Hand-over note after the visit to a catalogue maker of automation modules. Its customers are small machine builders and test labs. They want ready-made single-axis linear robot modules, drive motor included, in two sizes of one family, 300 of each a year. Where two figures stand, the small size comes first.

- Stroke 400 mm, top speed 2 m/s, payload 5 and 10 kg, centred up to 50 mm above the load face.
- Full stroke within 0.4 s, one every 1.2 s all day. Return to a taught place within 0.02 mm.
- 10,000 km before any wearing part is changed.
- Body 70 and 100 mm wide; 105 and 145 mm over everything that projects. Load face at most 75 and 85 mm high. Length at most 680 mm with fixed connectors. Mass at most 5 and 8 kg.
- Load plates of any length must pass over the body. They use four M3 threads, 60 × 72 and 79 × 92 mm apart (along × across), and two dowels, 4 and 5 mm, midway in those rows.
- The small size is bolted from below: M4, four at 150 mm pitch in two rows 49 mm apart, with two 4 mm dowels 300 mm apart in one row. The large one drops on to existing beds from above: M4 in two rows 112 mm apart, at −257, −236, −221, −121, 26, 173 and 257 mm from the middle.
- Level mounting behind a guard, in dry, clean rooms. Fitters lean on these things: 150 N at mid-length must not jam the carriage.
- A drive fault can send the loaded carriage into either end at full speed. Nothing may break.
- The 230 V servo drive stands in the customer's cabinet and wants home and end signals. Leads unplug at the module. Protective bonding to EN 60204-1.
- Works cost: €1,100 and €1,400.

**Design reasoning**

**What a stroke in 0.4 s asks**

I allow 0.8 and 1.3 kg for the moving parts, so 5.8 and 11.3 kg move. At 15 m/s² the carriage reaches 2 m/s in 0.13 s and finishes 400 mm in 0.33 s. That takes 5.8 × 15 = 87 N and 11.3 × 15 = 170 N. With 0.27 s of acceleration and braking in every 1.2 s, the effective thrust is 87 × √(0.27/1.2) = 41 N, and 80 N on the large size. I rate the motors at 55 N continuous and 150 N peak, and at 90 and 240 N. The margin covers friction and cable drag.

**No room for a motor at the end**

A ball screw needs 400 mm of stroke, a carriage of about 118 mm, two bearing ends of 30 mm, and some 130 mm for coupling and motor. That makes 708 mm, over the 680 mm limit. Folded back beside the body, a 40 mm motor makes the small size 110 mm wide, over 105. A belt's motor lies crosswise at the end; some 80 mm long, it makes the small size about 150 mm wide, and the belt puts its stretch between motor and load. A linear motor inside the body avoids all three.

An ironless coil between two rows of magnets has no magnetic pull, but needs 88 magnets per axis. A fixed winding under moving magnets needs no moving leads, but the copper must cover the whole stroke. The cost aim decides for a moving iron-core coil over one row of 44 magnets.

Six teeth at 14 mm pitch stand over seven poles at 12 mm. One 0.5 mm lamination serves both sizes, stacked 22 or 34 mm wide. At an estimated 37.5 and 58 N/A, rated thrust takes 1.5 and 1.6 A. With 2.6 and 3.5 Ω per phase, the loss is 3 × 1.47² × 2.6 = 17 W, and about 26 W. Peak thrust takes an estimated 4.6 and 4.9 A, for a second at most; the motor plug's 5 A is a continuous rating, against 1.6 A.

**Holding half a millimetre under a constant pull**

The core runs 0.8 mm above the magnets. A 0.3 mm foil covers them, so 0.5 mm stays free. The pull is an estimated 335 and 520 N; I size the structure for 600 and 950 N.

A single rail beside the coil would carry 600 × 27.5 mm = 16.5 N m of roll all the time, and tilt the gap. Two miniature rails with four blocks put the coil between them: size 9 at 55 mm centres, size 12 at 65 mm. The near rail lies against a milled shoulder. The far one stands 0.3 mm off its shoulder and is aligned from the carriage.

On the large size the heavier pair of blocks carries 538 N of pull (it acts 5 mm off the middle), 50 N of payload and 214 N from acceleration, or 401 N each. Life is (2,840/401)³ × 50 km = 17,800 km. The small size reaches 27,000 km. Neither sum counts the makers' load factor at 2 m/s, 1.5 to 2, which divides life by 3.4 to 8, nor the squeeze when a carriage up to 40 K warmer than the base spreads its blocks by 0.05 and 0.06 mm.

The base is an aluminium 6063-T6 extrusion. The small one's section of about 1,190 mm² over 548 mm weighs 1.8 kg. In steel it would weigh 5.1 kg, more than the whole axis may.

**A cover that the load plate passes over**

The carriage reaches out past both edges of a fixed cover with two raised wings. The wings stand 2 mm above the cover. Its screws have heads of 0.8 and 0.9 mm, so a load plate clears them by 1.2 and 1.1 mm.

The cover spans the full length. On the small size a plain 1.5 mm sheet would be far too soft, so it has a closed spine, 20 × 9 mm, that runs in a trough of the carriage. With I = 2,620 mm⁴ over 555 mm, 150 N bends it by 2.9 mm; the gap is 3.5 mm. The large cover stands on two milled bridges with a strip of 40 × 3.5 mm. The strip alone would bend by over 10 mm if its ends turned freely, so this cover has the same closed spine, and its carriage the same trough. With I = 3,200 mm⁴ over 542 mm, 150 N bends it by 2.2 mm; the gap is again 3.5 mm.

**Running into the end at 2 m/s**

The crash energy is ½ × 5.8 × 2² = 12 J, and 23 J. Polyurethane bumpers stand 2 mm beyond each end of the stroke: four of 10 × 13 mm per end on the small size, two of 16 × 17 mm on the large. I estimate 4.2 and 5.9 mm of crush, and 6.3 and 8.3 kN on the end plate.

That force acts above the plate's screws and prises it outward. The upper M4 screws then see an estimated 6.4 and 7.8 kN. The small size takes class 10.9, which yields at 8.78 mm² × 940 MPa = 8.3 kN. The large one takes class 12.9, which yields at 9.7 kN, 30 mm long, with 14 mm of clear hole before the thread, so that the screws spring.

**Leads that move inside the body**

A 20 mm cable chain beside the small size brings its width to about 113 mm, over the limit. Instead, a 14 × 2 mm high-flex flat cable stands on edge in the channel. Three clamps hold its fixed run on the far wall; it loops across and returns beside the coil. The loop's radius is 21 or 28 mm, at least ten times the cable's thickness. Glide tape lines the near lane.

**Position, ends and earth**

A 1 µm read head runs on a magnetic scale on the far wall. Head and load dowels share the carriage's middle, so a warming carriage does not grow away from its own measurement. Hall latches give the motor's phase at power-up. Three slot photo sensors in an outside groove signal home and both ends.

The earth core ends on a screw with a toothed washer at the carriage and at the connector plate. Threads and seats stay free of anodising.

**Making 300 of each**

Bases and covers are extruded, which spares milling a deep channel from solid. Only the underside, ends, track bed and rail seats of the bases are milled, with 0.5 mm of stock on the long faces. Carriages, end plates, bridges and brackets are milled from 6061-T6. Track plates, combs, shields, flags and clamps are laser cut, so they need no dies. Laminations number 112 per pair of axes, 33,600 a year, which pays for a blanking die. Lamination, keys, Hall board, plug housing and cable parts are common to both sizes. Guides, magnets, encoder, switches and connectors are bought.

**Assembly and service**

Dowels, tape, scale and rails go into the base first. The finished mover runs on to the rails before any magnet is in the base, and aligns the far rail. Each half of the track is then laid with the mover parked over the other half. Flat cable, switches, end plates and plug housing follow, and the cover last. With the cover off, the mover's plugs and earth screw face the open channel, and the cable comes out without soldering. Switches are changed from outside.

**Check against the brief**

- Stroke, payload, speed: met by calculation, 400 mm, 5 and 10 kg, 2 m/s.
- Stroke time and rate: met by calculation, 0.33 s, with 41 of 55 N and 80 of 90 N effective.
- Return within 0.02 mm: to be tested. At the stroke's ends the scale shifts 0.005 mm per kelvin with the aluminium base, whose warming has to be worked out first.
- 10,000 km: guides not shown until load factor and heat are worked out at the estimated pull; flat cable and glide tape to be tested.
- Width: bodies met, 70 and 100 mm; 93.5 and 129 of 105 and 145 mm overall, but the sensor lead's mating plug, not drawn, must fit in the rest.
- Load face: met, 65 and 73 of 75 and 85 mm. Length: met, 602.5 and 610.5 of 680 mm.
- Mass: met by estimate, about 4.5 and 7 of 5 and 8 kg.
- Load plate and mounting patterns: met as given.
- 150 N on the cover: met by calculation, 2.9 and 2.2 of 3.5 mm, even if the covers' ends turn freely.
- Crash: to be tested. The payload sees about 110 g on the small size and 75 g on the large one; whether it stands that is a question for the buyer, and the load plate's M3 screws are still to be calculated.
- Home and end signals, unplugging: met. Bonding: to be tested, but first the flat cable's 0.25 mm² phase and earth cores must grow or be justified: EN 60204-1 asks 0.75 mm² of moving power cores.
- Cost: not costed; the parts list must be priced before release. The single magnet row, extrusions, laser-cut sheet and shared parts serve it.

The trade-offs are mine. The end switches only mark the ends; there is no braking zone beyond them. There is no holding brake, so the axes must lie level. The grooves at the sides are open and suit only clean rooms. At rated thrust the carriage warms by an estimated 35 to 40 K. The wings can crush a finger against the end plates, so the guard of the customer's machine is essential.

design.py (build123d, millimetres) builds the pieces and their assembly, and ends with product, the parts list, where each made piece names the folder of its shop programs. Its other words: bodies: what moves as one, the first standing still; joins: how the copies of a body hold; joints: a tree, each at 0 in the pose drawn; stops: copies that meet at the end of a range; cables: drawn only; order: each copy with the way it comes from, and how far; show: about six seconds of the product at work; stands: false if it is held, hung or bolted down; mounted: what a wall, door or bench holds; carries: the load of its use; yearly: how many are made in a year; spec: the ratings, loads, sizes and flows of such a product; drives: what moves each axis; tools: tool points with their payload. Part 1 of 2:

FILE: design.py
"""Two single-axis linear motor modules of one family, 400 mm stroke: a plain one, 70 wide, and a flanged one, 100 wide."""
import math
from types import SimpleNamespace

from build123d import *


# A module's x runs along its stroke from the middle, y to its far side, z up from its underside.

# Threads and holes, by nominal diameter
PITCH = {3: 0.5, 4: 0.7, 16: 1.5}
CLEARANCE = {3: 3.4, 4: 4.5}
COUNTERBORE = {3: 6, 4: 8}
RUN_OUT = 3  # pitches of core hole under a blind thread
LEAD_IN = 0.3

# Travel
STROKE = 400
OVERTRAVEL = 2  # from each end of the stroke to the bumpers
SPEED = 2000

# Base
SKIM = 0.5  # stock on the extrusion's milled faces
DIE_R = 0.4
FLOOR_Z = 7.5  # bed of the magnet track
SHELF_Z = 10  # the cable clamps stand on it in the far lane
LEDGE_Z = 31  # underside of the rail ledges
BED_PLAY = 0.3  # round the track plates
SHOULDER_H, SHOULDER_W = 1.5, 2.5
RAIL_THREAD = 6  # blind in the plain base, through the ledges in the flanged one
RAIL_FLOAT = 0.3  # the far rail stands off its shoulder and is aligned from the carriage
SLOT_MOUTH, SLOT_LIP = 4, 1.5
SLOT_W, SLOT_DEPTH = 5.8, 4.5  # takes ISO 4032 M3 nuts
DUCT_D, DUCT_MOUTH, DUCT_DROP = 5, 4, 7.5  # for the switch leads, under the far slot
FLANGE_HALF, FLANGE_T = 60, 4
FLANGE_HOLES_X, FLANGE_HOLE_Y = (-257, -236, -221, -121, 26, 173, 257), 56
GUARD_T = 2.5  # wall beside the flanged module's blocks
VEE_Z, VEE_DEPTH = 38, 1
MOUNT_PITCH, MOUNT_COUNT, MOUNT_Y, MOUNT_DEPTH = 150, 4, 24.5, 6  # M4 under the plain base
MOUNT_DOWEL_D = 4
DOWEL_DEPTH = 6

# End plates, bridges and covers
END_T, END_LIFT = 8, 0.5
END_SINK, END_THREAD, END_SCREW_L = 4.4, 14, 16
END_FREE = 14  # clear hole ahead of the flanged base's end threads: its screws spring over this length when a crash prises the plate
CROWN_FLAT, CROWN_R = 20, 90  # the flanged module's top is flat to this half width, then falls away
COVER_INSET = 1  # the plain cover ends short of the end plates' outer faces
COVER_GAP = 0.4  # the flanged cover lies between the end plates
COVER_THREAD = 8
COVER_ROOM = 3.5  # between each cover's spine and the carriage: a hand's 150 N at mid-span bends the plain cover by 2.9, the flanged one by 2.2
SPINE_WALL, SPINE_FLOOR, SPINE_RELIEF = 2, 3, 14  # each cover's spine is a closed box
LOW_HEAD = {3: (6, 0.8, 2), 4: (8, 0.9, 2.5)}  # the cover screws' heads: across, high, key; a load plate clears them by 1.1 or more
BRIDGE_T, BRIDGE_HALF, BRIDGE_TOP = 10.5, 33, 65.5
ARCH_HALF, ARCH_Z, ARCH_R = 27, 59.5, 4
FOOT_HALF, FOOT_T, FOOT_SCREW_Y, FOOT_R = 44, 4, 39, 2.2
FOOT_THREAD, FOOT_LAND = 9.5, 11  # the rail shoulders are cut back under the feet
BUMPER_EDGE = 1.5
BUMPER_STUD = 6.5  # M4

# Guides: miniature profile rails with standard blocks
RAIL_L, RAIL_HOLE, RAIL_HEAD, RAIL_LEAD_IN = 520, 3.5, 6, 0.6
BLOCK_PLAY = 0.15
BLOCK_CAP_STEP = 0.3
GUIDE_9 = SimpleNamespace(size=9, rail_h=6.5, waist=7.4, pitch=20, holes=26, sink=3.5, screw=8, height=10, gap=2,
                          width=20, length=28.9, steel=18.9, holes_x=10, holes_y=15, thread=3, kn=1.86, rail_g=198, block_g=16)
GUIDE_12 = SimpleNamespace(size=12, rail_h=8, waist=10, pitch=25, holes=21, sink=4.5, screw=10, height=13, gap=3,
                           width=27, length=34.7, steel=21.7, holes_x=15, holes_y=20, thread=3.5, kn=2.84, rail_g=338, block_g=34)

# Magnet track
POLE_PITCH = 12
MAGNET_W, MAGNET_T = 10, 3
PLATES, PLATE_POLES, PLATE_T = 2, 22, 3.2  # an even count: every plate begins with a north pole, and its dowels let it lie one way only
PLATE_L = PLATE_POLES * POLE_PITCH
PLATE_MARGIN, PLATE_EDGE = 7, 3  # beside the magnets, for screws and dowels; their distance from the edge
PLATE_SCREWS, PLATE_SCREW_PITCH, PLATE_DOWEL_X = 6, 48, 96
PIN_D, PIN_L, PIN_DEPTH = 3, 8, 4
PIN_PRESS, PIN_PLAY = 0.02, 0.15  # tight in the base, free in the plate
COMB_T, COMB_PLAY = 0.76, 0.1
FILLER_RIM = 0.5
SHIELD_T = 0.3
MAGNET_Z = FLOOR_Z + PLATE_T
TRACK_Z = MAGNET_Z + MAGNET_T

# Coil unit: six teeth over seven poles
AIR_GAP = 0.8
COIL_X, COIL_Z = 5, TRACK_Z + AIR_GAP
TEETH, TOOTH_PITCH, TOOTH_W, TOOTH_H = 6, 14, 6, 20.5
CORE_L, CORE_H, CORE_R, LAMINATION_T = 92, 28, 0.3, 0.5
END_TOOTH_W, END_TOOTH_LIFT = 3, 2.5
KEY_PITCH, KEY_L, KEY_SCREW_PITCH = 3 * TOOTH_PITCH, 22, 13
KEY_STEM_W, KEY_FOOT_W, KEY_FOOT_T, KEY_LIP, KEY_PROUD = 7, 10.5, 2.5, 2.2, 1.2
KEY_PLAY, KEY_GROOVE_PLAY, KEY_GROOVE_DEPTH = 0.3, 0.05, 1.5
WINDING_T, WINDING_TOP = 3.75, TOOTH_H - CORE_R
LINK_W, LINK_H = 2.5, 1.8  # the bundle of phase links and the star point
POTTING_SKIN, POTTING_H = 0.8, 23
NOSE_X, NOSE_L, NOSE_H = -CORE_L / 2 - 1, 15, 27  # the potting's raised left end, from the core's middle
THERMISTOR_D, THERMISTOR_L, THERMISTOR_OUT, THERMISTOR_LEAD = 2, 8, 2.4, 1
MOTOR_Y, MOTOR_Z = 12, 36.3
MOTOR_SOCKET, MOTOR_SOCKET_FLOOR, MOTOR_PLUG = (10, 11.4, 5.8), 3.6, (14, 9.8, 4.2)
BOSS_Z = MOTOR_Z - MOTOR_SOCKET[1] / 2 - COIL_Z  # underside of the motor socket and its resin; the Hall board's plugs go in below it
PLUG_PLAY, LATCH_X, LATCH_L, LATCH_W, LATCH_H = 0.1, 2, 2, 2, 0.6

# Carriage
CARRIAGE_L = 118
WING_THREAD = 6
KEEL_Z, KEEL_STEP = COIL_Z + CORE_H, 0.5
DATUM_H = 2  # shoulder for the near blocks
TROUGH_HALF = 11.5  # the cover's spine runs in it
BLOCK_SCREW_L, TIP_ROOM = 6, 0.5
COIL_SEAT_Z = 46.7
BRACKET_SCREW_PITCH = 24
SIDE_THREAD = 6.5

# Hall board, on a shelf of the potting
BOARD_X, BOARD_Y, BOARD_Z = -50.5, 3.5, 17
BOARD_L, BOARD_W, BOARD_T, BOARD_R = 16.6, 29, 1.6, 1
HALL_PITCH, HALL_X, HALL_Y = POLE_PITCH / 3, 1.8, 5.2  # the latches stand 60 electrical degrees apart
CABLE_SOCKET_Y, HEAD_SOCKET, SOCKET_H = -5.2, (-1.5, 11), 4.7
THERMISTOR_PADS = (5, -12)

# Flat cable. It stands on edge: along the far wall, in a loop across the channel, and back along the coil's near side
FLAT_T, FLAT_W, FLAT_Z, FLAT_Y = 2, 14, 15.5, -16.6
SIGNAL_Z, EARTH_Z, PHASES_Z, EARTH_D = 19.5, 24.5, 27.5, 1.15  # levels of its three groups
LOOP_X = 43  # the loop's centre from the carriage's, at the right bumpers
BEND = 3  # diameters of radius, where a lead lies still
TAPE_L, TAPE_EDGE, TAPE_R = 540, 0.8, 1
SHEET_R = 1.5
CLAMPS_X, CLAMP_L, CLAMP_T = (-215, -100, 10), 24, 3.04
CLAMP_SCREW_PITCH, CLAMP_SCREW_Z, CLAMP_WEB = 14, 13, 4
PAD_FREE, PAD_T = 3, 2  # foam, squeezed by a third
ANCHOR_X, ANCHOR_L, ANCHOR_LEG, ANCHOR_BEAM_T = -46, 7, 6, 5.5
ANCHOR_SCREWS_Y, ANCHOR_EDGE, ANCHOR_RELIEF = (-8.2, -1.4), 3, 1
JAW_L, JAW_T, JAW_SCREW_Z, JAW_TOP = 14, 1.9, 34, 39.5
LEAD_PAD_FREE, LEAD_PAD_T, LEAD_PAD_ROOM = 2, 1.6, 0.5  # solid rubber, squeezed by a fifth
JAW_Y = FLAT_Y - FLAT_T / 2
TAIL_X = ANCHOR_X - ANCHOR_L / 2 - BEND * FLAT_T  # the cable's tails cross here to their sockets
TAG_RING, TAG_HOLE, TAG_T, TAG_REACH, TAG_BARREL_D, TAG_BARREL_L = 6, 3.2, 0.5, 11.5, 2.6, 7
MOVER_EARTH_Z, WASHER_T = 45.7, 0.4

# Encoder and switches on the far side
SCALE_L, SCALE_W, SCALE_T = 450, 8, 1.4
HEAD_L, HEAD_W, HEAD_H, HEAD_GAP = 28, 11, 12, 0.8
HEAD_SCREW_PITCH, HEAD_THREAD, HEAD_ADJUST = 18, 6, 0.8
HEAD_LEAD_D, HEAD_LEAD_RISE, HEAD_LEAD_Z, HEAD_LEAD_SUNK, HEAD_LEAD_SLANT = 3, 9.4, 39.1, 0.9, 7
LEAD_WAY_W, LEAD_WAY_TOP = 6.35, 11  # groove under the carriage; its roof above the read head
KEEPER_L, KEEPER_W, KEEPER_T, KEEPER_SCREW_PITCH, KEEPER_OUT = 21, 7, 1.9, 14, 1.5
BRACKET_L, BRACKET_T, BRACKET_NOTCH, BRACKET_R = 30, 7.5, 4, 2
BRACKET_INNER_Y = 33
BRACKET_ARM_X, BRACKET_ARM_H, BRACKET_ARM_SCREWS_X = (-25, 44), 10, (-20, 39)
FLAG_X, FLAG_OFFSET, FLAG_W, FLAG_T, FLAG_SCREW_PITCH, FLAG_EDGE, FLAG_DIP = 26, 4.5, 18, 1.9, 7, 4, 6
SWITCH_L, SWITCH_FOOT_H, SWITCH_FOOT_T, SWITCH_SCREW_PITCH = 26, 8, 2, 19
SWITCH_BODY_L, SWITCH_BODY_W, SWITCH_TOP, SWITCH_GAP, SWITCH_GAP_DEPTH = 6.4, 11, 13, 5, 8
SWITCH_PLUG, SWITCH_PLUG_Y, SWITCH_PLUG_IN = (8, 5, 2.6), 8.5, 5
SWITCH_LEAD_D, LEAD_JOG = 1.6, 7.5
SLEEVE_BORE, SLEEVE_L, SLEEVES_X = 3.5, 8, (-190, -125, -82, 35, 115, 195)  # clear of the cable clamps' screws
TRIP = STROKE / 2 + OVERTRAVEL / 2 + FLAG_W / 2  # each switch can be set 4 either way along its slot
HOME_OFFSET = 40
SWITCHES_X = (FLAG_X - TRIP, FLAG_X - TRIP + HOME_OFFSET, FLAG_X + TRIP)
SENSOR_PLUG_X, SENSOR_PLUG_BODY = -40, 11  # M8, IEC 61076-2-104; it stands between two of the flange's bolts, and the flag passes over it
SLOT_SCREWS_X = [x + u for x in (SENSOR_PLUG_X, *SWITCHES_X) for u in (-SWITCH_SCREW_PITCH / 2, SWITCH_SCREW_PITCH / 2)]

# Plug housing on the left end plate. Places count from the power plug's axis, toward the near side and up
PLUGS_IN, PLUGS_Z = 6, FLAT_Z + FLAT_W / 2  # that axis, from the far lane's wall and above the underside
HOUSING_T, HOUSING_PANEL, HOUSING_WALL, HOUSING_R = 24, 1.5, 2, 5.5
POWER_BAY, DSUB_BAY = (-12.5, 30, 20.4), (12, 30, 34)  # from, to, high; the power plug's hexagon can't turn in its bay
HOUSING_SCREWS = [(7, -14.6), (7, 14.6)]
WINDOW_Y, WINDOW = -2, (10, 16, 2.2)  # the cable's small plugs pass it
CABLE_Y, GROMMET_L, GROMMET_PRESS = FLAT_T / 2 - PLUGS_IN, 5, 0.2
BASE_EARTH, EARTH_TAG_TURNS = (21, 11), (210, 270)
POWER_THREAD, POWER_THREAD_L, POWER_HOLE, POWER_CUP_L, POWER_PIN_PITCH = 16, 6, 16.3, 7, 4  # M12 S-coded, IEC 61076-2-111
PANEL_NUT = (19, 2.8)
DSUB_Y, DSUB_SCREW_PITCH, DSUB_FLANGE, DSUB_CUT = 21, 25, (30.8, 12.5, 0.9), (11.4, 19.6, 2.2)  # D-sub shell size E, IEC 60807
DSUB_BACK_L, DSUB_CUP_L = 4.5, 8

PLAIN = SimpleNamespace(
    name="Plain", place=Location(), carriage_x=-3.5, guide=GUIDE_9,
    length=548, half=35, wall_z=41.5, seat_z=40, rail_y=27.5, slot_z=12.5,
    top_z=63, cover_half=31, cover_t=1.5, corner_r=6, cover_screw=3, cover_screw_l=8, cover_screw_x=277.5, cover_screw_y=10,
    wing_half=39.5, wing_w=7, wing_z=65, deck_z=57, block_x=40.5, load_x=30, load_y=36, dowel_d=4,
    bumper_d=10, bumpers=((25.5, 54.5), (13, 47)),
    ledge_y=22, lane_y=26.5, spine=(20, 9), end_screws=((24.5, 6), (28, 35.5)), stack=22, scale_z=36.5, flag_z=53.5,
    thrust=55, peak=150, amps=1.5, pull=600, payload=5, winding_g=157)
FLANGED = SimpleNamespace(
    name="Flanged", place=Location((9, 214.5, 0), (0, 0, -0.4)), carriage_x=-1.5, guide=GUIDE_12,
    length=556, half=50, wall_z=49, seat_z=39, rail_y=32.5, slot_z=23, end_screws=((40, 6), (44.5, 34.5)),
    top_z=71, cover_half=41.5, cover_t=2, corner_r=5, cover_screw=4, cover_screw_l=12, cover_screw_x=271, cover_screw_y=15,
    wing_half=50, wing_w=7.5, wing_z=73, deck_z=62, block_x=38, load_x=39.5, load_y=46, dowel_d=5,
    bumper_d=16, bumpers=((12.5, 49.5),),
    ledge_y=26.5, lane_y=35, spine=(20, 9), stack=34, scale_z=43.5, flag_z=55,
    thrust=90, peak=240, amps=1.6, pull=950, payload=10, winding_g=213)
MODULES = (PLAIN, FLANGED)

UP = (Align.CENTER, Align.CENTER, Align.MIN)
DOWN = (Align.CENTER, Align.CENTER, Align.MAX)
SIDES = (-1, 1)


def row(count, pitch):
    return [(i - (count - 1) / 2) * pitch for i in range(count)]


def grid(xs, ys):
    return [(x, y) for x in xs for y in ys]


def lay_out(m):
    """The levels and hole patterns that follow from a module's sizes."""
    g = m.guide
    m.block_z = m.seat_z + g.height
    m.block_seat_z = m.block_z - g.thread + TIP_ROOM + BLOCK_SCREW_L
    m.datum_y = m.rail_y - g.width / 2
    m.keel_half = m.datum_y - KEEL_STEP
    m.shoulder_y = [-m.rail_y - g.size / 2, m.rail_y + g.size / 2 + RAIL_FLOAT]
    m.plate_w = m.stack + 2 * PLATE_MARGIN
    m.track_y = m.plate_w / 2 - PLATE_EDGE
    m.board_y = (PLAIN.stack - m.stack) / 2  # board and flat cable keep their distance from the core's near side
    m.potting_half = m.stack / 2 + WINDING_T + POTTING_SKIN
    m.step_y = m.lane_y - FLAT_T - PAD_T
    m.plugs_y = PLUGS_IN - m.lane_y
    m.head_y = m.half + SCALE_T + HEAD_GAP + HEAD_W / 2
    m.head_z = m.scale_z + HEAD_H / 2
    m.flag_drop = m.flag_z - (m.slot_z + SWITCH_TOP - FLAG_DIP)
    m.cover_l = m.length + 2 * (END_T - COVER_INSET) if m is PLAIN else m.length - 2 * COVER_GAP
    m.spine_z = m.top_z - m.cover_t - m.spine[1]
    m.bumper_l = (m.length - STROKE - CARRIAGE_L) // 2 - OVERTRAVEL
    m.bumper_holes = [(s * y, z) for y, z in m.bumpers for s in SIDES]
    m.plug_holes = [(m.plugs_y + y, PLUGS_Z + z) for y, z in (*HOUSING_SCREWS, BASE_EARTH)]
    m.end_holes = [(s * y, z) for y, z in m.end_screws for s in SIDES]
    m.end_depth = END_THREAD if m is PLAIN else END_FREE + END_THREAD
    m.rail_holes = grid(row(g.holes, g.pitch), row(2, 2 * m.rail_y))
    m.plate_holes = grid(row(PLATE_SCREWS, PLATE_SCREW_PITCH), row(2, 2 * m.track_y))
    m.track_holes = [(at + x, y) for at in row(PLATES, PLATE_L) for x, y in m.plate_holes]
    m.plate_pins = grid(row(2, 2 * PLATE_DOWEL_X), [m.track_y])
    m.pin_holes = [(at + x, y) for at in row(PLATES, PLATE_L) for x, y in m.plate_pins]
    m.cover_holes = grid(row(2, 2 * m.cover_screw_x), row(2, 2 * m.cover_screw_y))
    m.blocks = grid(row(2, 2 * m.block_x), row(2, 2 * m.rail_y))
    m.block_holes = [(x + u, y + v) for x, y in m.blocks for u, v in grid(row(2, g.holes_x), row(2, g.holes_y))]
    m.keeper_holes = grid(row(2, KEEPER_SCREW_PITCH), [m.rail_y + KEEPER_OUT])
    m.lead_way_y = m.datum_y + LEAD_WAY_W / 2
    m.wing_screws = m.block_holes + m.keeper_holes + (BRACKET_HOLES if m is PLAIN else [])
    m.load_holes = grid(row(2, 2 * m.load_x), row(2, 2 * m.load_y))
    m.dowel_holes = grid([0], row(2, 2 * m.load_y))
    m.anchor_holes = [(ANCHOR_X, m.board_y + y) for y in ANCHOR_SCREWS_Y]
    m.side_holes_x = FLAG_HOLES_X if m is PLAIN else BRACKET_ARM_SCREWS_X


COIL_HOLES = grid([COIL_X + x for x in row(2, KEY_PITCH)], row(2, KEY_SCREW_PITCH))
FLAG_HOLES_X = [FLAG_X + x for x in row(2, FLAG_SCREW_PITCH)]
BRACKET_HOLES = grid(row(2, BRACKET_SCREW_PITCH), [PLAIN.load_y])
CLAMP_HOLES_X = [x + u for x, u in grid(CLAMPS_X, row(2, CLAMP_SCREW_PITCH))]
JACK_HOLES = grid([DSUB_Y], row(2, DSUB_SCREW_PITCH))
MOUNT_HOLES = grid(row(MOUNT_COUNT, MOUNT_PITCH), row(2, 2 * MOUNT_Y))
MOUNT_DOWELS = grid(row(2, 2 * MOUNT_PITCH), [-MOUNT_Y])
FLANGE_HOLES = grid(FLANGE_HOLES_X, row(2, 2 * FLANGE_HOLE_Y))
FOOT_HOLES = grid(row(2, 2 * FLANGED.cover_screw_x), row(2, 2 * FOOT_SCREW_Y))
for module in MODULES:
    lay_out(module)


# Features

def between(u0, u1, v0, v1, mode=Mode.ADD):
    """A rectangle in the open sketch, by its four sides."""
    with Locations(((u0 + u1) / 2, (v0 + v1) / 2)):
        Rectangle(abs(u1 - u0), abs(v1 - v0), mode=mode)


def facing(way, points):
    """Hole mouths on a face that looks this way."""
    return Locations(*[Plane(p, z_dir=way) for p in points])


def on_top(z, points):
    return facing((0, 0, 1), [(x, y, z) for x, y in points])


def underneath(z, points):
    return facing((0, 0, -1), [(x, y, z) for x, y in points])


def drilled(d, depth):
    Cylinder(d / 2, depth, align=DOWN, mode=Mode.SUBTRACT)


def tapped(d, depth):
    """A blind thread, with the core hole under it."""
    drilled(d - PITCH[d], depth + RUN_OUT * PITCH[d])
    drilled(d, depth)


def reamed(d, depth):
    """An H7 hole with its lead-in."""
    drilled(d, depth)
    Cone(d / 2, d / 2 + LEAD_IN, LEAD_IN, align=DOWN, mode=Mode.SUBTRACT)


# Bases

def base_section(m):
    """The extrusion as it leaves the die, with stock on the underside, the track bed and the rail seats."""
    bed, rail_edge = m.plate_w / 2 - SKIM, m.rail_y + m.guide.size / 2
    duct_y, duct_z = m.half - DUCT_D / 2, m.slot_z - DUCT_DROP
    with BuildSketch() as section:
        between(0, m.half, -SKIM, m.seat_z)
        between(0, rail_edge, m.seat_z, m.seat_z + SKIM)
        if m is PLAIN:
            between(rail_edge - SKIM, m.half, m.seat_z, m.wall_z)
        else:
            between(rail_edge - SKIM, rail_edge + SHOULDER_W, m.seat_z, m.seat_z + SHOULDER_H)
            between(m.half - GUARD_T, m.half, m.seat_z, m.wall_z)
            between(0, FLANGE_HALF, -SKIM, FLANGE_T)
            with Locations((m.half, VEE_Z)):
                RegularPolygon(VEE_DEPTH, 4, mode=Mode.SUBTRACT)
        between(0, bed, FLOOR_Z + SKIM, TRACK_Z, Mode.SUBTRACT)
        between(0, m.lane_y, TRACK_Z, LEDGE_Z, Mode.SUBTRACT)
        between(0, m.ledge_y, LEDGE_Z, m.wall_z, Mode.SUBTRACT)
        between(m.half - SLOT_LIP, m.half, m.slot_z - SLOT_MOUTH / 2, m.slot_z + SLOT_MOUTH / 2, Mode.SUBTRACT)
        between(m.half - SLOT_DEPTH, m.half - SLOT_LIP, m.slot_z - SLOT_W / 2, m.slot_z + SLOT_W / 2, Mode.SUBTRACT)
        mirror(about=Plane.YZ)
        between(0, m.step_y, SHELF_Z, TRACK_Z, Mode.SUBTRACT)
        between(m.step_y, m.lane_y, TRACK_Z, FLAT_Z)  # the flat cable's fixed run stands on this step
        with Locations((duct_y, duct_z)):
            Circle(DUCT_D / 2, mode=Mode.SUBTRACT)
        between(duct_y, m.half, duct_z - DUCT_MOUTH / 2, duct_z + DUCT_MOUTH / 2, Mode.SUBTRACT)
        fillet([v for v in section.vertices() if abs(v.X) > 1], DIE_R)
    return section.sketch


def base(m):
    with BuildPart() as part:
        extrude(Plane.YZ * base_section(m), amount=m.length / 2, both=True)
        with BuildSketch(Plane.YZ):  # the milled underside, track bed and rail seats
            between(-FLANGE_HALF, FLANGE_HALF, -SKIM, 0)
            between(-m.plate_w / 2 - BED_PLAY, m.plate_w / 2 + BED_PLAY, FLOOR_Z, TRACK_Z)
            between(*m.shoulder_y, m.seat_z, m.wall_z)
        extrude(amount=m.length / 2, both=True, mode=Mode.SUBTRACT)
        with on_top(FLOOR_Z, m.track_holes):
            drilled(3, FLOOR_Z)
        with on_top(FLOOR_Z, m.pin_holes):
            reamed(PIN_D - PIN_PRESS, FLOOR_Z)
        for end in SIDES:
            with facing((end, 0, 0), [(end * m.length / 2, y, z) for y, z in m.end_holes]):
                tapped(4, m.end_depth)
                if m is FLANGED:
                    drilled(CLEARANCE[4], END_FREE)
        with facing((0, 1, 0), [(x, m.half, CLAMP_SCREW_Z) for x in CLAMP_HOLES_X]):
            drilled(CLEARANCE[3], m.half - m.step_y)
            drilled(COUNTERBORE[3], m.half - m.lane_y - CLAMP_WEB)
        if m is PLAIN:
            with on_top(m.seat_z, m.rail_holes):
                tapped(3, RAIL_THREAD)
            with underneath(0, MOUNT_HOLES):
                tapped(4, MOUNT_DEPTH)
            with underneath(0, MOUNT_DOWELS):
                reamed(MOUNT_DOWEL_D, DOWEL_DEPTH)
        else:
            with on_top(m.seat_z, grid(row(2, m.length - FOOT_LAND), [0])):
                Box(FOOT_LAND, 2 * FOOT_HALF, SHOULDER_H, align=UP, mode=Mode.SUBTRACT)
            with on_top(m.seat_z, m.rail_holes):
                drilled(3, m.seat_z - LEDGE_Z)
            with on_top(FLANGE_T, FLANGE_HOLES):
                drilled(CLEARANCE[4], FLANGE_T)
            with on_top(m.seat_z, FOOT_HOLES):
                tapped(4, FOOT_THREAD)
    return part.part


def make_plain_base():
    return base(PLAIN)


def make_flanged_base():
    return base(FLANGED)


# End plates, bridges and covers

def crown(half, bottom, below=0):
    """A section with the flanged module's crowned top, or with one that lies so far below it."""
    top, r = FLANGED.top_z - below, CROWN_R - below
    edge = (half, top - r + math.sqrt(r ** 2 - (half - CROWN_FLAT) ** 2))
    with BuildSketch() as section:
        with BuildLine():
            Polyline((0, bottom), (half, bottom), edge)
            RadiusArc((CROWN_FLAT, top), edge, r)
            Polyline((CROWN_FLAT, top), (0, top), (0, bottom))
        make_face()
        mirror(about=Plane.YZ)
    return section.sketch


def end_section(m):
    with BuildSketch() as section:
        if m is PLAIN:
            between(-m.half, m.half, END_LIFT, m.top_z - m.cover_t)
        else:
            add(crown(m.half, END_LIFT))
        fillet([v for v in section.vertices() if abs(v.X) > m.cover_half and v.Y > m.wall_z], m.corner_r)
    return section.sketch


def end_plate(m, plugs=False):
    """Its inner face lies on x = 0."""
    with BuildPart() as part:
        extrude(Plane.YZ * end_section(m), amount=END_T, dir=(1, 0, 0))
        with facing((1, 0, 0), [(END_T, y, z) for y, z in m.end_holes]):
            CounterBoreHole(CLEARANCE[4] / 2, COUNTERBORE[4] / 2, END_SINK)
        if m is PLAIN:
            with on_top(m.top_z - m.cover_t, grid([m.cover_screw_x - m.length / 2], row(2, 2 * m.cover_screw_y))):
                tapped(m.cover_screw, COVER_THREAD)
        with facing((1, 0, 0), [(END_T, y, z) for y, z in m.bumper_holes]):
            drilled(4, END_T)
        if plugs:
            with BuildSketch(Plane.YZ):
                with Locations((m.plugs_y + WINDOW_Y, PLUGS_Z)):
                    RectangleRounded(*WINDOW)
                with Locations(*m.plug_holes):
                    Circle(3 / 2)
            extrude(amount=END_T, mode=Mode.SUBTRACT)
    return part.part


def make_plain_end_plate():
    return end_plate(PLAIN)


def make_plain_connector_plate():
    return end_plate(PLAIN, plugs=True)


def make_flanged_end_plate():
    return end_plate(FLANGED)


def make_flanged_connector_plate():
    return end_plate(FLANGED, plugs=True)


def bay(y0, y1, high, wall=0):
    """A room of the plug housing, or the outside of a wall round it."""
    with BuildSketch() as outline:
        with Locations(((y0 + y1) / 2, 0)):
            RectangleRounded(y1 - y0 + 2 * wall, high + 2 * wall, HOUSING_R + wall)
    return outline.sketch


def housing_outline():
    return bay(POWER_BAY[0], *DSUB_BAY[1:], HOUSING_WALL)


def make_plug_housing():
    """Holds both plugs and their tails out of the mover's way. Its open side lies on z = 0, the power plug on its z axis."""
    outline, bays = housing_outline(), [bay(*POWER_BAY), bay(*DSUB_BAY)]
    with BuildPart() as part:
        extrude(outline, amount=HOUSING_T)
        for room in bays:
            extrude(room, amount=HOUSING_T - HOUSING_PANEL, mode=Mode.SUBTRACT)
        with BuildSketch():
            Circle(POWER_HOLE / 2)
            with Locations((DSUB_Y, 0)):
                RectangleRounded(*DSUB_CUT)
        extrude(amount=HOUSING_T, mode=Mode.SUBTRACT)
        with on_top(HOUSING_T, HOUSING_SCREWS + JACK_HOLES):
            Hole(CLEARANCE[3] / 2)
    return part.part


def bridge_section():
    m = FLANGED
    with BuildSketch() as section:
        between(-BRIDGE_HALF, BRIDGE_HALF, m.seat_z, BRIDGE_TOP)
        between(-FOOT_HALF, FOOT_HALF, m.seat_z, m.seat_z + FOOT_T)
        between(-ARCH_HALF, ARCH_HALF, m.seat_z, ARCH_Z, Mode.SUBTRACT)
        fillet(section.vertices().group_by(Axis.Y)[2], ARCH_R)
        fillet(section.vertices().group_by(Axis.Y)[1].sort_by(Axis.X)[1:3], FOOT_R)
    return section.sketch


def make_cover_bridge():
    """Stands on the flanged module's rail seats, against the end plate at x = 0, and carries the cover. The bumpers pass under its arch."""
    m = FLANGED
    screw_x = m.cover_screw_x - m.length / 2
    with BuildPart() as part:
        extrude(Plane.YZ * bridge_section(), amount=BRIDGE_T, dir=(-1, 0, 0))
        with on_top(BRIDGE_TOP, grid([screw_x], row(2, 2 * m.cover_screw_y))):
            tapped(m.cover_screw, COVER_THREAD)
        with on_top(m.seat_z + FOOT_T, grid([screw_x], row(2, 2 * FOOT_SCREW_Y))):
            drilled(CLEARANCE[4], FOOT_T)
    return part.part


def cover_section(m):
    half, underside = m.spine[0] / 2, m.top_z - m.cover_t
    with BuildSketch() as section:
        if m is PLAIN:
            between(-m.cover_half, m.cover_half, underside, m.top_z)
        else:
            add(crown(m.cover_half, m.deck_z))
            add(crown(m.half, m.wall_z, below=m.cover_t), mode=Mode.SUBTRACT)
            between(-CROWN_FLAT, CROWN_FLAT, BRIDGE_TOP, underside)  # the strip that lies on the bridges
        between(-half, half, m.spine_z, underside)
        between(SPINE_WALL - half, half - SPINE_WALL, m.spine_z + SPINE_FLOOR, underside, Mode.SUBTRACT)
        fillet([v for v in section.vertices() if abs(v.X) > CROWN_FLAT + DIE_R or v.Y < m.top_z - DIE_R], DIE_R)
    return section.sketch


def cover(m):
    with BuildPart() as part:
        extrude(Plane.YZ * cover_section(m), amount=m.cover_l / 2, both=True)
        # The plain spine ends 7 short of the end plates, so that the bare sheet follows its sag without a set; the flanged one ends short of the bridges
        with on_top(m.top_z - m.cover_t if m is PLAIN else BRIDGE_TOP, grid(row(2, m.cover_l - SPINE_RELIEF), [0])):
            Box(SPINE_RELIEF, 2 * m.cover_half, m.spine[1], align=DOWN, mode=Mode.SUBTRACT)
        with on_top(m.top_z, m.cover_holes):
            Hole(CLEARANCE[m.cover_screw] / 2)
    return part.part


def make_plain_cover():
    return cover(PLAIN)


def make_flanged_cover():
    return cover(FLANGED)


# Carriages

def carriage(m):
    with BuildPart() as part:
        with BuildSketch(Plane.YZ):
            between(-m.wing_half, m.wing_half, m.block_z, m.wing_z)
            between(m.wing_w - m.wing_half, m.wing_half - m.wing_w, m.deck_z, m.wing_z, Mode.SUBTRACT)
            between(-m.keel_half, m.keel_half, KEEL_Z, m.block_z)
            between(-m.datum_y, 0, m.block_z - DATUM_H, m.block_z)
            between(-TROUGH_HALF, TROUGH_HALF, m.spine_z - COVER_ROOM, m.deck_z, Mode.SUBTRACT)
        extrude(amount=CARRIAGE_L / 2, both=True)
        with Locations(*[(COIL_X + x, 0, KEEL_Z) for x in row(2, KEY_PITCH)]):  # grooves that take the thrust from the core keys
            Box(KEY_STEM_W + 2 * KEY_GROOVE_PLAY, 2 * m.keel_half, KEY_GROOVE_DEPTH, align=UP, mode=Mode.SUBTRACT)
        with on_top(m.wing_z, m.wing_screws):
            CounterBoreHole(CLEARANCE[3] / 2, COUNTERBORE[3] / 2, m.wing_z - m.block_seat_z)
        with on_top(m.deck_z, COIL_HOLES):
            CounterBoreHole(CLEARANCE[4] / 2, COUNTERBORE[4] / 2, m.deck_z - COIL_SEAT_Z)
        with on_top(m.wing_z, m.load_holes):
            tapped(3, WING_THREAD)
        with on_top(m.wing_z, m.dowel_holes):
            reamed(m.dowel_d, DOWEL_DEPTH)
        with on_top(m.deck_z, m.anchor_holes):
            CounterBoreHole(CLEARANCE[3] / 2, COUNTERBORE[3] / 2, m.deck_z - COIL_SEAT_Z)
        with facing((-1, 0, 0), [(-CARRIAGE_L / 2, 0, MOVER_EARTH_Z)]):
            tapped(3, SIDE_THREAD)
        with facing((0, 1, 0), [(x, m.wing_half, m.flag_z) for x in m.side_holes_x]):
            tapped(3, SIDE_THREAD)
        with BuildSketch(Plane.XY.offset(m.block_z)):  # way for the read head's lead
            SlotCenterPoint((0, m.wing_half), (0, m.lead_way_y), LEAD_WAY_W)
        extrude(amount=m.head_z + LEAD_WAY_TOP - m.block_z, mode=Mode.SUBTRACT)
    return part.part


def make_plain_carriage():
    return carriage(PLAIN)


def make_flanged_carriage():
    return carriage(FLANGED)


# Magnet tracks

def track_plate(m):
    with BuildPart() as part:
        Box(PLATE_L - BED_PLAY, m.plate_w, PLATE_T, align=UP)
        with on_top(PLATE_T, m.plate_holes):
            Hole(CLEARANCE[3] / 2)
        with underneath(0, m.plate_pins):
            reamed(PIN_D + PIN_PLAY, PLATE_T)
    return part.part


def make_plain_track_plate():
    return track_plate(PLAIN)


def make_flanged_track_plate():
    return track_plate(FLANGED)


def magnet_comb(m):
    """Its windows hold the magnets at their pitch. It is glued on its plate over two pins in the dowel holes."""
    with BuildPart() as part:
        with BuildSketch():
            RectangleRounded(PLATE_L - BED_PLAY, m.plate_w, SHEET_R)
            with GridLocations(POLE_PITCH, 1, PLATE_POLES, 1):
                Rectangle(MAGNET_W + 2 * COMB_PLAY, m.stack + 2 * COMB_PLAY, mode=Mode.SUBTRACT)
            with Locations(*m.plate_holes):
                Circle(CLEARANCE[3] / 2, mode=Mode.SUBTRACT)
            with Locations(*m.plate_pins):
                Circle((PIN_D + PIN_PLAY) / 2, mode=Mode.SUBTRACT)
        extrude(amount=COMB_T)
    return part.part


def make_plain_magnet_comb():
    return magnet_comb(PLAIN)


def make_flanged_magnet_comb():
    return magnet_comb(FLANGED)


def make_magnet(m):
    with BuildPart() as part:
        Box(MAGNET_W, m.stack, MAGNET_T)
    return part.part


def make_track_filler(m):
    with BuildPart() as part:
        with BuildSketch():
            Rectangle(PLATE_L - BED_PLAY, m.stack + 2 * FILLER_RIM)
            with GridLocations(POLE_PITCH, 1, PLATE_POLES, 1):
                Rectangle(MAGNET_W, m.stack, mode=Mode.SUBTRACT)
        extrude(amount=MAGNET_T - COMB_T)
    return part.part


def track_shield(m):
    """Covers magnets and screw heads, level with the glide tape, so that the flat cable has a smooth floor."""
    with BuildPart() as part:
        with BuildSketch():
            RectangleRounded(PLATE_L - BED_PLAY, m.plate_w, SHEET_R)
        extrude(amount=SHIELD_T)
    return part.part


def make_plain_track_shield():
    return track_shield(PLAIN)


def make_flanged_track_shield():
    return track_shield(FLANGED)


# Coil units

def make_lamination():
    """Drawn flat, with the tooth tips on y = 0. The short, unwound end teeth cancel the pull of the core's ends: cogging is under 1% of the rated thrust."""
    back, window = ((TEETH - 1) * TOOTH_PITCH + TOOTH_W) / 2, CORE_L / 2 - END_TOOTH_W
    with BuildPart() as part:
        with BuildSketch() as sheet:
            between(-CORE_L / 2, CORE_L / 2, END_TOOTH_LIFT, TOOTH_H + END_TOOTH_W)
            between(-back, back, TOOTH_H, CORE_H)
            between(-window, window, 0, TOOTH_H, Mode.SUBTRACT)
            for x in row(TEETH, TOOTH_PITCH):
                between(x - TOOTH_W / 2, x + TOOTH_W / 2, 0, TOOTH_H)
            for x in row(2, KEY_PITCH):
                stem, foot = KEY_STEM_W / 2 + KEY_PLAY, KEY_FOOT_W / 2 + KEY_PLAY
                between(x - stem, x + stem, CORE_H - KEY_LIP, CORE_H, Mode.SUBTRACT)
                between(x - foot, x + foot, CORE_H - KEY_LIP - KEY_FOOT_T - KEY_PLAY, CORE_H - KEY_LIP, Mode.SUBTRACT)
            fillet(sheet.vertices(), CORE_R)
        extrude(amount=LAMINATION_T)
    return part.part


def make_core_key():
    """A T-key; its shoulders, on z = 0, draw the core up against the carriage."""
    with BuildPart() as part:
        Box(KEY_FOOT_W, KEY_L, KEY_FOOT_T, align=DOWN)
        Box(KEY_STEM_W, KEY_L, KEY_LIP + KEY_PROUD, align=UP)
        chamfer(part.edges().group_by(Axis.Z)[-1], LEAD_IN)
        with on_top(KEY_LIP + KEY_PROUD, grid([0], row(2, KEY_SCREW_PITCH))):
            Hole(4 / 2)
    return part.part


def make_thermistor(m):
    """Three beads in series, each tied in between the two coils of one phase. Their lead ends under the Hall board."""
    y, half, under = m.stack / 2 + THERMISTOR_OUT, THERMISTOR_LEAD / 2, BOARD_Z - COIL_Z
    beads, down = row(3, 2 * TOOTH_PITCH), END_TOOTH_W / 2 - CORE_L / 2
    pad_x, pad_y = BOARD_X + THERMISTOR_PADS[0] - COIL_X, m.board_y + BOARD_Y + THERMISTOR_PADS[1]
    with BuildPart() as part:
        with BuildSketch(Plane.XZ.offset(-y)):
            between(down, beads[-1] + half, WINDING_TOP, WINDING_TOP + THERMISTOR_LEAD)
            between(down, down + THERMISTOR_LEAD, under, WINDING_TOP)
            between(pad_x, down + THERMISTOR_LEAD, under - THERMISTOR_LEAD, under)
        extrude(amount=half, both=True)
        with BuildSketch(Plane.XY.offset(under)):
            between(pad_x - half, pad_x + half, pad_y, y + half)
        extrude(amount=-THERMISTOR_LEAD)
        with on_top(WINDING_TOP, grid(beads, [y])):
            Cylinder(THERMISTOR_D / 2, THERMISTOR_L, align=DOWN)
    return part.part


def make_winding(m):
    """Six coils in star, U -U -V V W -W; their links run along the near side and over the core's left end to the socket."""
    near, far = [-m.stack / 2 - (WINDING_T + s * LINK_W) / 2 for s in SIDES], m.board_y + MOTOR_Y - POTTING_SKIN
    across, over = (-CORE_L / 2 + POTTING_SKIN, -CORE_L / 2 + POTTING_SKIN + LINK_W), NOSE_H - POTTING_SKIN
    thermistor = make_thermistor(m)
    with BuildPart() as part:
        with BuildSketch(Plane.XY.offset(WINDING_TOP)):
            with GridLocations(TOOTH_PITCH, 1, TEETH, 1):
                RectangleRounded(TOOTH_W + 2 * WINDING_T, m.stack + 2 * WINDING_T, WINDING_T)
                Rectangle(TOOTH_W, m.stack, mode=Mode.SUBTRACT)
        extrude(amount=POTTING_SKIN - WINDING_TOP)
        with BuildSketch(Plane.XY.offset(WINDING_TOP)):
            between(across[0], row(TEETH, TOOTH_PITCH)[-1], *near)
        extrude(amount=LINK_H)
        with BuildSketch(Plane.XY.offset(WINDING_TOP)):
            between(*across, *near)
        extrude(amount=over - WINDING_TOP)
        with BuildSketch(Plane.XY.offset(over)):
            between(*across, near[1], far)
            between(TAIL_X - COIL_X + MOTOR_SOCKET[2] / 2, across[1], far - LINK_W, far)
        extrude(amount=-LINK_H)
        add(thermistor, mode=Mode.SUBTRACT)
    return part.part


def plug_section(size, play=0):
    """Two bevelled corners key the plug."""
    with BuildSketch(Plane.YZ) as section:
        Rectangle(size[1] + 2 * play, size[2] + 2 * play)
        chamfer(section.vertices().group_by(Axis.Y)[0], LATCH_H)
    return section.sketch


def make_plug(size):
    """Its nose lies on x = 0."""
    top = size[2] / 2
    with BuildPart() as part:
        extrude(plug_section(size), amount=size[0])
        with BuildSketch(Plane.XZ):  # the latch's barb, without its release tab
            Polygon((LATCH_X, top), (LATCH_X + LATCH_L, top), (LATCH_X + LATCH_L, top + LATCH_H), align=None)
        extrude(amount=LATCH_W / 2, both=True)
    return part.part


def plug_room(size):
    """A socket's hollow, with the window for the barb."""
    with BuildPart() as part:
        extrude(plug_section(size, PLUG_PLAY), amount=size[0])
        with Locations((LATCH_X + LATCH_L / 2, 0)):
            Box(LATCH_L + 2 * PLUG_PLAY, LATCH_W + 2 * PLUG_PLAY, size[2], align=UP)
    return part.part


def socket_place(m, out=0):
    """The motor socket opens to the near side, with its latch toward the free channel on the left."""
    return Plane((TAIL_X - COIL_X, m.board_y + MOTOR_Y - out, MOTOR_Z - COIL_Z), x_dir=(0, -1, 0), z_dir=(-1, 0, 0)).location


def make_motor_socket():
    room = Pos(MOTOR_SOCKET_FLOOR) * plug_room(MOTOR_PLUG)
    with BuildPart() as part:
        Box(*MOTOR_SOCKET, align=(Align.MIN, Align.CENTER, Align.CENTER))
        add(room, mode=Mode.SUBTRACT)
    return part.part


def make_potting(m):
    outline = make_lamination().faces().sort_by(Axis.Z)[0]
    inside = [make_winding(m), make_thermistor(m), socket_place(m) * make_motor_socket(), socket_place(m, MOTOR_SOCKET_FLOOR) * plug_room(MOTOR_PLUG)]
    half, board_y, socket_y = m.potting_half, m.board_y + BOARD_Y, m.board_y + MOTOR_Y
    with BuildPart() as part:
        with BuildSketch() as plan:  # the bevels leave room for the cable's loop
            between(NOSE_X, CORE_L / 2 + POTTING_SKIN, -half, half)
            chamfer(plan.vertices().group_by(Axis.X)[-1], WINDING_T - POTTING_SKIN)
            fillet([v for v in plan.vertices() if v.X > 0], WINDING_T)
        extrude(amount=POTTING_H)
        with BuildSketch(Plane.YZ.offset(NOSE_X)):
            between(-half, half, POTTING_H, NOSE_H)
            with Locations((half - HEAD_LEAD_SUNK, HEAD_LEAD_Z - COIL_Z)):  # the read head's lead snaps in
                Circle(HEAD_LEAD_D / 2, mode=Mode.SUBTRACT)
        extrude(amount=NOSE_L)
        with BuildSketch():  # shelf under the Hall board
            between(BOARD_X - BOARD_L / 2 - COIL_X, NOSE_X, board_y - BOARD_W / 2, board_y + BOARD_W / 2)
        extrude(amount=BOARD_Z - COIL_Z)
        with BuildSketch(Plane.XY.offset(BOSS_Z)):  # boss behind the motor socket
            between(TAIL_X - COIL_X, NOSE_X, socket_y - MOTOR_SOCKET[0], socket_y + POTTING_SKIN)
        extrude(amount=NOSE_H - BOSS_Z)
        extrude(Plane.XZ * outline, amount=m.stack / 2, both=True, mode=Mode.SUBTRACT)
        for piece in inside:
            add(piece, mode=Mode.SUBTRACT)
    return part.part


# Hall board and cable clamps

def make_hall_board():
    with BuildPart() as part:
        with BuildSketch():
            RectangleRounded(BOARD_L, BOARD_W, BOARD_R)
        extrude(amount=BOARD_T)
    return part.part


def make_lead_anchor():
    """Hangs under the keel on two screws from the deck. The flat cable's moving end lies in the rebate of its leg."""
    inner, top = JAW_Y + ANCHOR_LEG, KEEL_Z - ANCHOR_RELIEF
    with BuildPart() as part:
        with BuildSketch(Plane.YZ):
            between(JAW_Y, inner, FLAT_Z, top)
            between(inner, ANCHOR_SCREWS_Y[1] + ANCHOR_EDGE, KEEL_Z - ANCHOR_BEAM_T, KEEL_Z)
            between(JAW_Y - JAW_T, JAW_Y, JAW_TOP, top)  # keeps the lead clamp from turning
            between(JAW_Y, JAW_Y + FLAT_T + LEAD_PAD_T, FLAT_Z, FLAT_Z + FLAT_W + LEAD_PAD_ROOM, Mode.SUBTRACT)
        extrude(amount=ANCHOR_L / 2, both=True)
        with on_top(KEEL_Z, grid([0], ANCHOR_SCREWS_Y)):
            drilled(3, ANCHOR_BEAM_T)
        with facing((0, 1, 0), [(0, inner, JAW_SCREW_Z)]):
            drilled(CLEARANCE[3], ANCHOR_LEG)
    return part.part


def tapped_plate(sides, thickness, holes):
    with BuildPart() as part:
        with BuildSketch() as sheet:
            between(*sides)
            fillet(sheet.vertices(), SHEET_R)
        extrude(amount=thickness)
        with on_top(thickness, holes):
            Hole(3 / 2)
    return part.part


def make_lead_clamp():
    """The anchor's jaw; its screw stands at the origin. Drawn home, it presses cable and pad with 80 N."""
    return tapped_plate((-ANCHOR_L / 2, JAW_L - ANCHOR_L / 2, FLAT_Z - JAW_SCREW_Z, JAW_TOP - JAW_SCREW_Z), JAW_T, [(0, 0)])


def make_cable_clamp():
    """Two screws from outside, on y = 0, draw it against the far lane's step, and its pad on to the flat cable's fixed run."""
    return tapped_plate((-CLAMP_L / 2, CLAMP_L / 2, SHELF_Z + DIE_R - CLAMP_SCREW_Z, FLAT_Z + FLAT_W - CLAMP_SCREW_Z), CLAMP_T, grid(row(2, CLAMP_SCREW_PITCH), [0]))


def make_lead_keeper():
    """Closes the carriage's groove under the read head's lead, where that crosses the far rail."""
    return tapped_plate((*row(2, KEEPER_L), *row(2, KEEPER_W)), KEEPER_T, grid(row(2, KEEPER_SCREW_PITCH), [0]))


# Encoder brackets and flags

def bracket_plan(m):
    with BuildSketch() as plan:
        between(-BRACKET_L / 2, BRACKET_L / 2, BRACKET_INNER_Y if m is PLAIN else m.half, m.head_y + HEAD_W / 2)
        if m is FLANGED:  # an arm along the wing's side, which also carries the flag
            between(*BRACKET_ARM_X, m.half, m.half + FLAG_OFFSET)
            fillet(plan.vertices().group_by(Axis.Y)[1].sort_by(Axis.X)[1:3], BRACKET_R)
        fillet(plan.vertices().group_by(Axis.Y)[-1], BRACKET_R)
        SlotCenterPoint((0, m.rail_y), (0, m.head_y), BRACKET_NOTCH, mode=Mode.SUBTRACT)
    return plan.sketch


def head_bracket(m):
    """Its underside, where the read head hangs, lies on z = 0."""
    with BuildPart() as part:
        with BuildSketch():
            add(bracket_plan(m))
            with Locations(*grid(row(2, HEAD_SCREW_PITCH), [m.head_y])):
                SlotCenterToCenter(HEAD_ADJUST, CLEARANCE[3], rotation=90, mode=Mode.SUBTRACT)
        extrude(amount=BRACKET_T if m is PLAIN else BRACKET_ARM_H)
        if m is PLAIN:
            with on_top(BRACKET_T, BRACKET_HOLES):
                Hole(3 / 2)
        else:
            with BuildSketch(Plane.XY.offset(BRACKET_T)):
                between(*BRACKET_ARM_X, m.half + FLAG_OFFSET, m.head_y + HEAD_W / 2)
            extrude(amount=BRACKET_ARM_H, mode=Mode.SUBTRACT)
            for xs, d in ((BRACKET_ARM_SCREWS_X, CLEARANCE[3]), (FLAG_HOLES_X, 3)):
                with facing((0, 1, 0), [(x, m.half + FLAG_OFFSET, m.flag_z - m.head_z) for x in xs]):
                    drilled(d, FLAG_OFFSET)
    return part.part


def make_plain_head_bracket():
    return head_bracket(PLAIN)


def make_flanged_head_bracket():
    return head_bracket(FLANGED)


def flag(m):
    with BuildPart() as part:
        with BuildSketch() as sheet:
            between(-FLAG_W / 2, FLAG_W / 2, -m.flag_drop, FLAG_EDGE)
            fillet(sheet.vertices(), SHEET_R)
            with GridLocations(FLAG_SCREW_PITCH, 1, 2, 1):
                Circle(CLEARANCE[3] / 2, mode=Mode.SUBTRACT)
        extrude(amount=FLAG_T)
    return part.part


def make_plain_flag():
    return flag(PLAIN)


def make_flanged_flag():
    return flag(FLANGED)


# Bought parts. Guides, fasteners and the D-sub have their catalogue sizes.

def rail_section(g, play=0):
    w, waist, h = g.size / 2 + play, g.waist / 2 + play, g.rail_h
    with BuildSketch(Plane.YZ) as section:
        with BuildLine():
            Polyline((0, 0), (w, 0), (w, h * 0.45), (waist, h * 0.58), (waist, h * 0.68), (w, h * 0.8),
                     (w, h * 0.95 + play), (w - h * 0.05, h + play), (0, h + play), close=True)
        make_face()
        mirror(about=Plane.YZ)
    return section.sketch


def make_rail(g):
    with BuildPart() as part:
        extrude(rail_section(g), amount=RAIL_L / 2, both=True)
        with BuildSketch() as plan:
            Rectangle(RAIL_L, g.size)
            chamfer(plan.vertices(), RAIL_LEAD_IN)
        extrude(amount=g.rail_h, mode=Mode.INTERSECT)
        with on_top(g.rail_h, grid(row(g.holes, g.pitch), [0])):
            CounterBoreHole(RAIL_HOLE / 2, RAIL_HEAD / 2, g.sink)
    return part.part

def make_block(g):
    with BuildPart() as part:
        with Locations((0, 0, g.gap)):
            Box(g.steel, g.width, g.height - g.gap, align=UP)
            Box(g.length, g.width - 2 * BLOCK_CAP_STEP, g.height - g.gap - BLOCK_CAP_STEP, align=UP)  # end caps and wipers
        extrude(rail_section(g, BLOCK_PLAY), amount=g.length, both=True, mode=Mode.SUBTRACT)
        with on_top(g.height, grid(row(2, g.holes_x), row(2, g.holes_y))):
            drilled(3, g.thread)
    return part.part


def make_bumper(m):
    with BuildPart() as part:
        Cylinder(m.bumper_d / 2, m.bumper_l, align=UP)
        fillet(part.edges().sort_by(Axis.Z)[-1], BUMPER_EDGE)
        Cylinder(4 / 2, BUMPER_STUD, align=DOWN)
    return part.part


def make_pad(length, thickness):
    """Drawn as squeezed."""
    with BuildPart() as part:
        Box(length, thickness, FLAT_W, align=(Align.CENTER, Align.MIN, Align.MIN))
    return part.part


def make_glide_tape(m):
    """Lines floor and wall of the near lane, where the flat cable's moving run may touch."""
    with BuildPart() as part:
        with BuildSketch(Plane.YZ) as section:
            between(-m.lane_y, -m.plate_w / 2 - TAPE_EDGE, TRACK_Z, TRACK_Z + SHIELD_T)
            between(-m.lane_y, SHIELD_T - m.lane_y, TRACK_Z, LEDGE_Z - TAPE_EDGE)
            fillet(section.vertices().group_by(Axis.Y)[1].sort_by(Axis.X)[0], TAPE_R - SHIELD_T)
            fillet(section.vertices().group_by(Axis.Y)[0].sort_by(Axis.X)[0], TAPE_R)
        extrude(amount=TAPE_L / 2, both=True)
    return part.part


def make_sleeve():
    with BuildPart() as part:
        Cylinder(DUCT_D / 2, SLEEVE_L)
        Hole(SLEEVE_BORE / 2)
    return part.part


def make_grommet():
    """It is slit to go round the flat cable; the slit isn't drawn"""
    with BuildPart() as part:
        with BuildSketch():
            with Locations((WINDOW_Y, 0)):
                RectangleRounded(*WINDOW)
            offset(amount=GROMMET_PRESS / 2)
            with Locations((CABLE_Y, 0)):
                SlotOverall(FLAT_W, FLAT_T, rotation=90, mode=Mode.SUBTRACT)
        extrude(amount=GROMMET_L)
    return part.part


def make_scale():
    with BuildPart() as part:
        Box(SCALE_L, SCALE_T, SCALE_W, align=(Align.CENTER, Align.MIN, Align.CENTER))
    return part.part


def make_read_head():
    with BuildPart() as part:
        Box(HEAD_L, HEAD_W, HEAD_H, align=DOWN)
        chamfer(part.edges().filter_by(Axis.Y).group_by(Axis.Z)[0], 1)
        with on_top(0, grid(row(2, HEAD_SCREW_PITCH), [0])):
            drilled(3, HEAD_THREAD)
    return part.part


def slot_foot():
    """Its back lies on y = 0 and its screws on z = 0."""
    with BuildSketch(Plane.XZ) as foot:
        RectangleRounded(SWITCH_L, SWITCH_FOOT_H, 2)
        with GridLocations(SWITCH_SCREW_PITCH, 1, 2, 1):
            Circle(CLEARANCE[3] / 2, mode=Mode.SUBTRACT)
    return foot.sketch


def switch_plug_place():
    return Plane((SWITCH_PLUG_IN - SWITCH_BODY_L / 2, SWITCH_PLUG_Y, 0), x_dir=(-1, 0, 0), z_dir=(0, 1, 0)).location


def make_switch():
    """A slot photo sensor with a socket in its left side."""
    room = switch_plug_place() * plug_room(SWITCH_PLUG)
    with BuildPart() as part:
        extrude(slot_foot(), amount=-SWITCH_FOOT_T)
        with BuildSketch(Plane.YZ):
            between(0, SWITCH_BODY_W, -SWITCH_FOOT_H / 2, SWITCH_TOP)
            between((SWITCH_BODY_W - SWITCH_GAP) / 2, (SWITCH_BODY_W + SWITCH_GAP) / 2, SWITCH_TOP - SWITCH_GAP_DEPTH, SWITCH_TOP, Mode.SUBTRACT)
        extrude(amount=SWITCH_BODY_L / 2, both=True)
        add(room, mode=Mode.SUBTRACT)
    return part.part


def make_sensor_plug():
    """A moulded splitter that gathers the three switch leads in one M8 plug."""
    barrel_d, bore_d, barrel_l, pin_d, pin_circle = 8, 5.6, 8, 0.8, 3.4
    with BuildPart() as part:
        extrude(slot_foot(), amount=-SWITCH_FOOT_T)
        with BuildSketch(Plane.XZ):
            RectangleRounded(SENSOR_PLUG_BODY, SENSOR_PLUG_BODY, 2)
        extrude(amount=-SWITCH_BODY_W)
        with BuildSketch(Plane.XZ.offset(-SWITCH_BODY_W)):
            Circle(barrel_d / 2)
            Circle(bore_d / 2, mode=Mode.SUBTRACT)
            with PolarLocations(pin_circle / 2, 5):
                Circle(pin_d / 2)
        extrude(amount=-barrel_l)
    return part.part


def make_power_plug():
    """Fitted from behind; its hexagon bears on z = 0."""
    hexagon, hexagon_h, barrel_d, bore_d, barrel_l, pin_d = 20, 3, 12, 9.5, 10, 1.5
    with BuildPart() as part:
        Cylinder(POWER_THREAD / 2, POWER_THREAD_L, align=UP)
        with BuildSketch():
            RegularPolygon(hexagon / 2, 6, major_radius=False)
        extrude(amount=-hexagon_h)
        with BuildSketch(Plane.XY.offset(POWER_THREAD_L)):
            Circle(barrel_d / 2)
            Circle(bore_d / 2, mode=Mode.SUBTRACT)
        extrude(amount=barrel_l)
        with BuildSketch(Plane.XY.offset(-POWER_CUP_L)):
            with GridLocations(POWER_PIN_PITCH, POWER_PIN_PITCH, 2, 2):
                Circle(pin_d / 2)
        extrude(amount=POWER_CUP_L + 2 * POWER_THREAD_L)
    return part.part


def make_signal_plug():
    """Fitted from behind; its flange, which has two clinch nuts, bears on z = 0."""
    shell_w, shell_h, shell_l, shell_t, back, nut_d, pin_d, pin_pitch, row_pitch = 17.7, 9.1, 6, 0.4, (19.2, 10.7, 2.5), 5, 0.8, 2.3, 2
    with BuildPart() as part:
        with BuildSketch():
            RectangleRounded(*DSUB_FLANGE[:2], 1)
        extrude(amount=-DSUB_FLANGE[2])
        with BuildSketch() as shell:
            Trapezoid(shell_w, shell_h, 80, rotation=180)
            fillet(shell.vertices(), back[2])
            offset(amount=-shell_t, mode=Mode.SUBTRACT)
        extrude(amount=shell_l)
        with BuildSketch():
            RectangleRounded(*back)
        extrude(amount=-DSUB_BACK_L)
        with GridLocations(DSUB_SCREW_PITCH, 1, 2, 1):
            Cylinder(nut_d / 2, DSUB_BACK_L, align=DOWN)
            drilled(3, DSUB_BACK_L)
        with BuildSketch(Plane.XY.offset(-DSUB_CUP_L)):
            with GridLocations(pin_pitch, row_pitch, 5, 3):
                Circle(pin_d / 2)
        extrude(amount=DSUB_CUP_L + shell_l - DSUB_FLANGE[2])
    return part.part


def make_jack_screw():
    hexagon, height = 5, 4.5
    with BuildPart() as part:
        with BuildSketch():
            RegularPolygon(hexagon / 2, 6, major_radius=False)
        extrude(amount=height)
        Cylinder(3 / 2, 6, align=DOWN)
        with Locations((0, 0, height)):
            drilled(2.8, 3.5)  # 4-40 UNC, for the cable hood
    return part.part


def make_earth_tag():
    """A crimp ring terminal, whose barrel also grips the insulation."""
    with BuildPart() as part:
        with BuildSketch():
            Circle(TAG_RING / 2)
            between(0, TAG_REACH, -TAG_BARREL_D / 2, TAG_BARREL_D / 2)
            Circle(TAG_HOLE / 2, mode=Mode.SUBTRACT)
        extrude(amount=TAG_T)
        with BuildSketch(Plane.YZ.offset(TAG_REACH)):
            between(-TAG_BARREL_D / 2, TAG_BARREL_D / 2, 0, TAG_BARREL_D / 2)
            with Locations((0, TAG_BARREL_D / 2)):
                Circle(TAG_BARREL_D / 2)
        extrude(amount=-TAG_BARREL_L)
    return part.part


def make_cap_screw(d, length):
    """ISO 4762"""
    head, key = {3: (5.5, 2.5), 4: (7, 3)}[d]
    with BuildPart() as part:
        Cylinder(head / 2, d, align=UP)
        chamfer(part.edges().sort_by(Axis.Z)[-1], d / 10)
        Cylinder(d / 2, length, align=DOWN)
        with BuildSketch(Plane.XY.offset(d)):
            RegularPolygon(key / 2, 6, major_radius=False)
        extrude(amount=-0.55 * d, mode=Mode.SUBTRACT)
    return part.part


def domed_screw(d, length, head, height, rim, flat):
    with BuildPart() as part:
        with BuildSketch(Plane.XZ):
            with BuildLine():
                Polyline((flat / 2, height), (0, height), (0, -length), (d / 2, -length), (d / 2, 0), (head / 2, 0), (head / 2, rim))
                RadiusArc((flat / 2, height), (head / 2, rim), head / 2)
            make_face()
        revolve(axis=Axis.Z)
    return part.part


def make_button_screw(d, length):
    """ISO 7380"""
    head, height, key = {3: (5.7, 1.65, 2), 4: (7.6, 2.2, 2.5)}[d]
    with BuildPart() as part:
        add(domed_screw(d, length, head, height, d / 10, 1.3 * key))
        with BuildSketch(Plane.XY.offset(height)):
            RegularPolygon(key / 2, 6, major_radius=False)
        extrude(amount=-0.35 * d, mode=Mode.SUBTRACT)
    return part.part


def make_low_head_screw(d, length):
    head, height, key = LOW_HEAD[d]
    with BuildPart() as part:
        Cylinder(head / 2, height, align=UP)
        chamfer(part.edges().sort_by(Axis.Z)[-1], d / 10)
        Cylinder(d / 2, length, align=DOWN)
        with BuildSketch(Plane.XY.offset(height)):
            RegularPolygon(key / 2, 6, major_radius=False)
        extrude(amount=-0.45 * d, mode=Mode.SUBTRACT)
    return part.part


def make_nut(d, across, height):
    with BuildPart() as part:
        with BuildSketch():
            RegularPolygon(across / 2, 6, major_radius=False)
            Circle(d / 2, mode=Mode.SUBTRACT)
        extrude(amount=height)
    return part.part
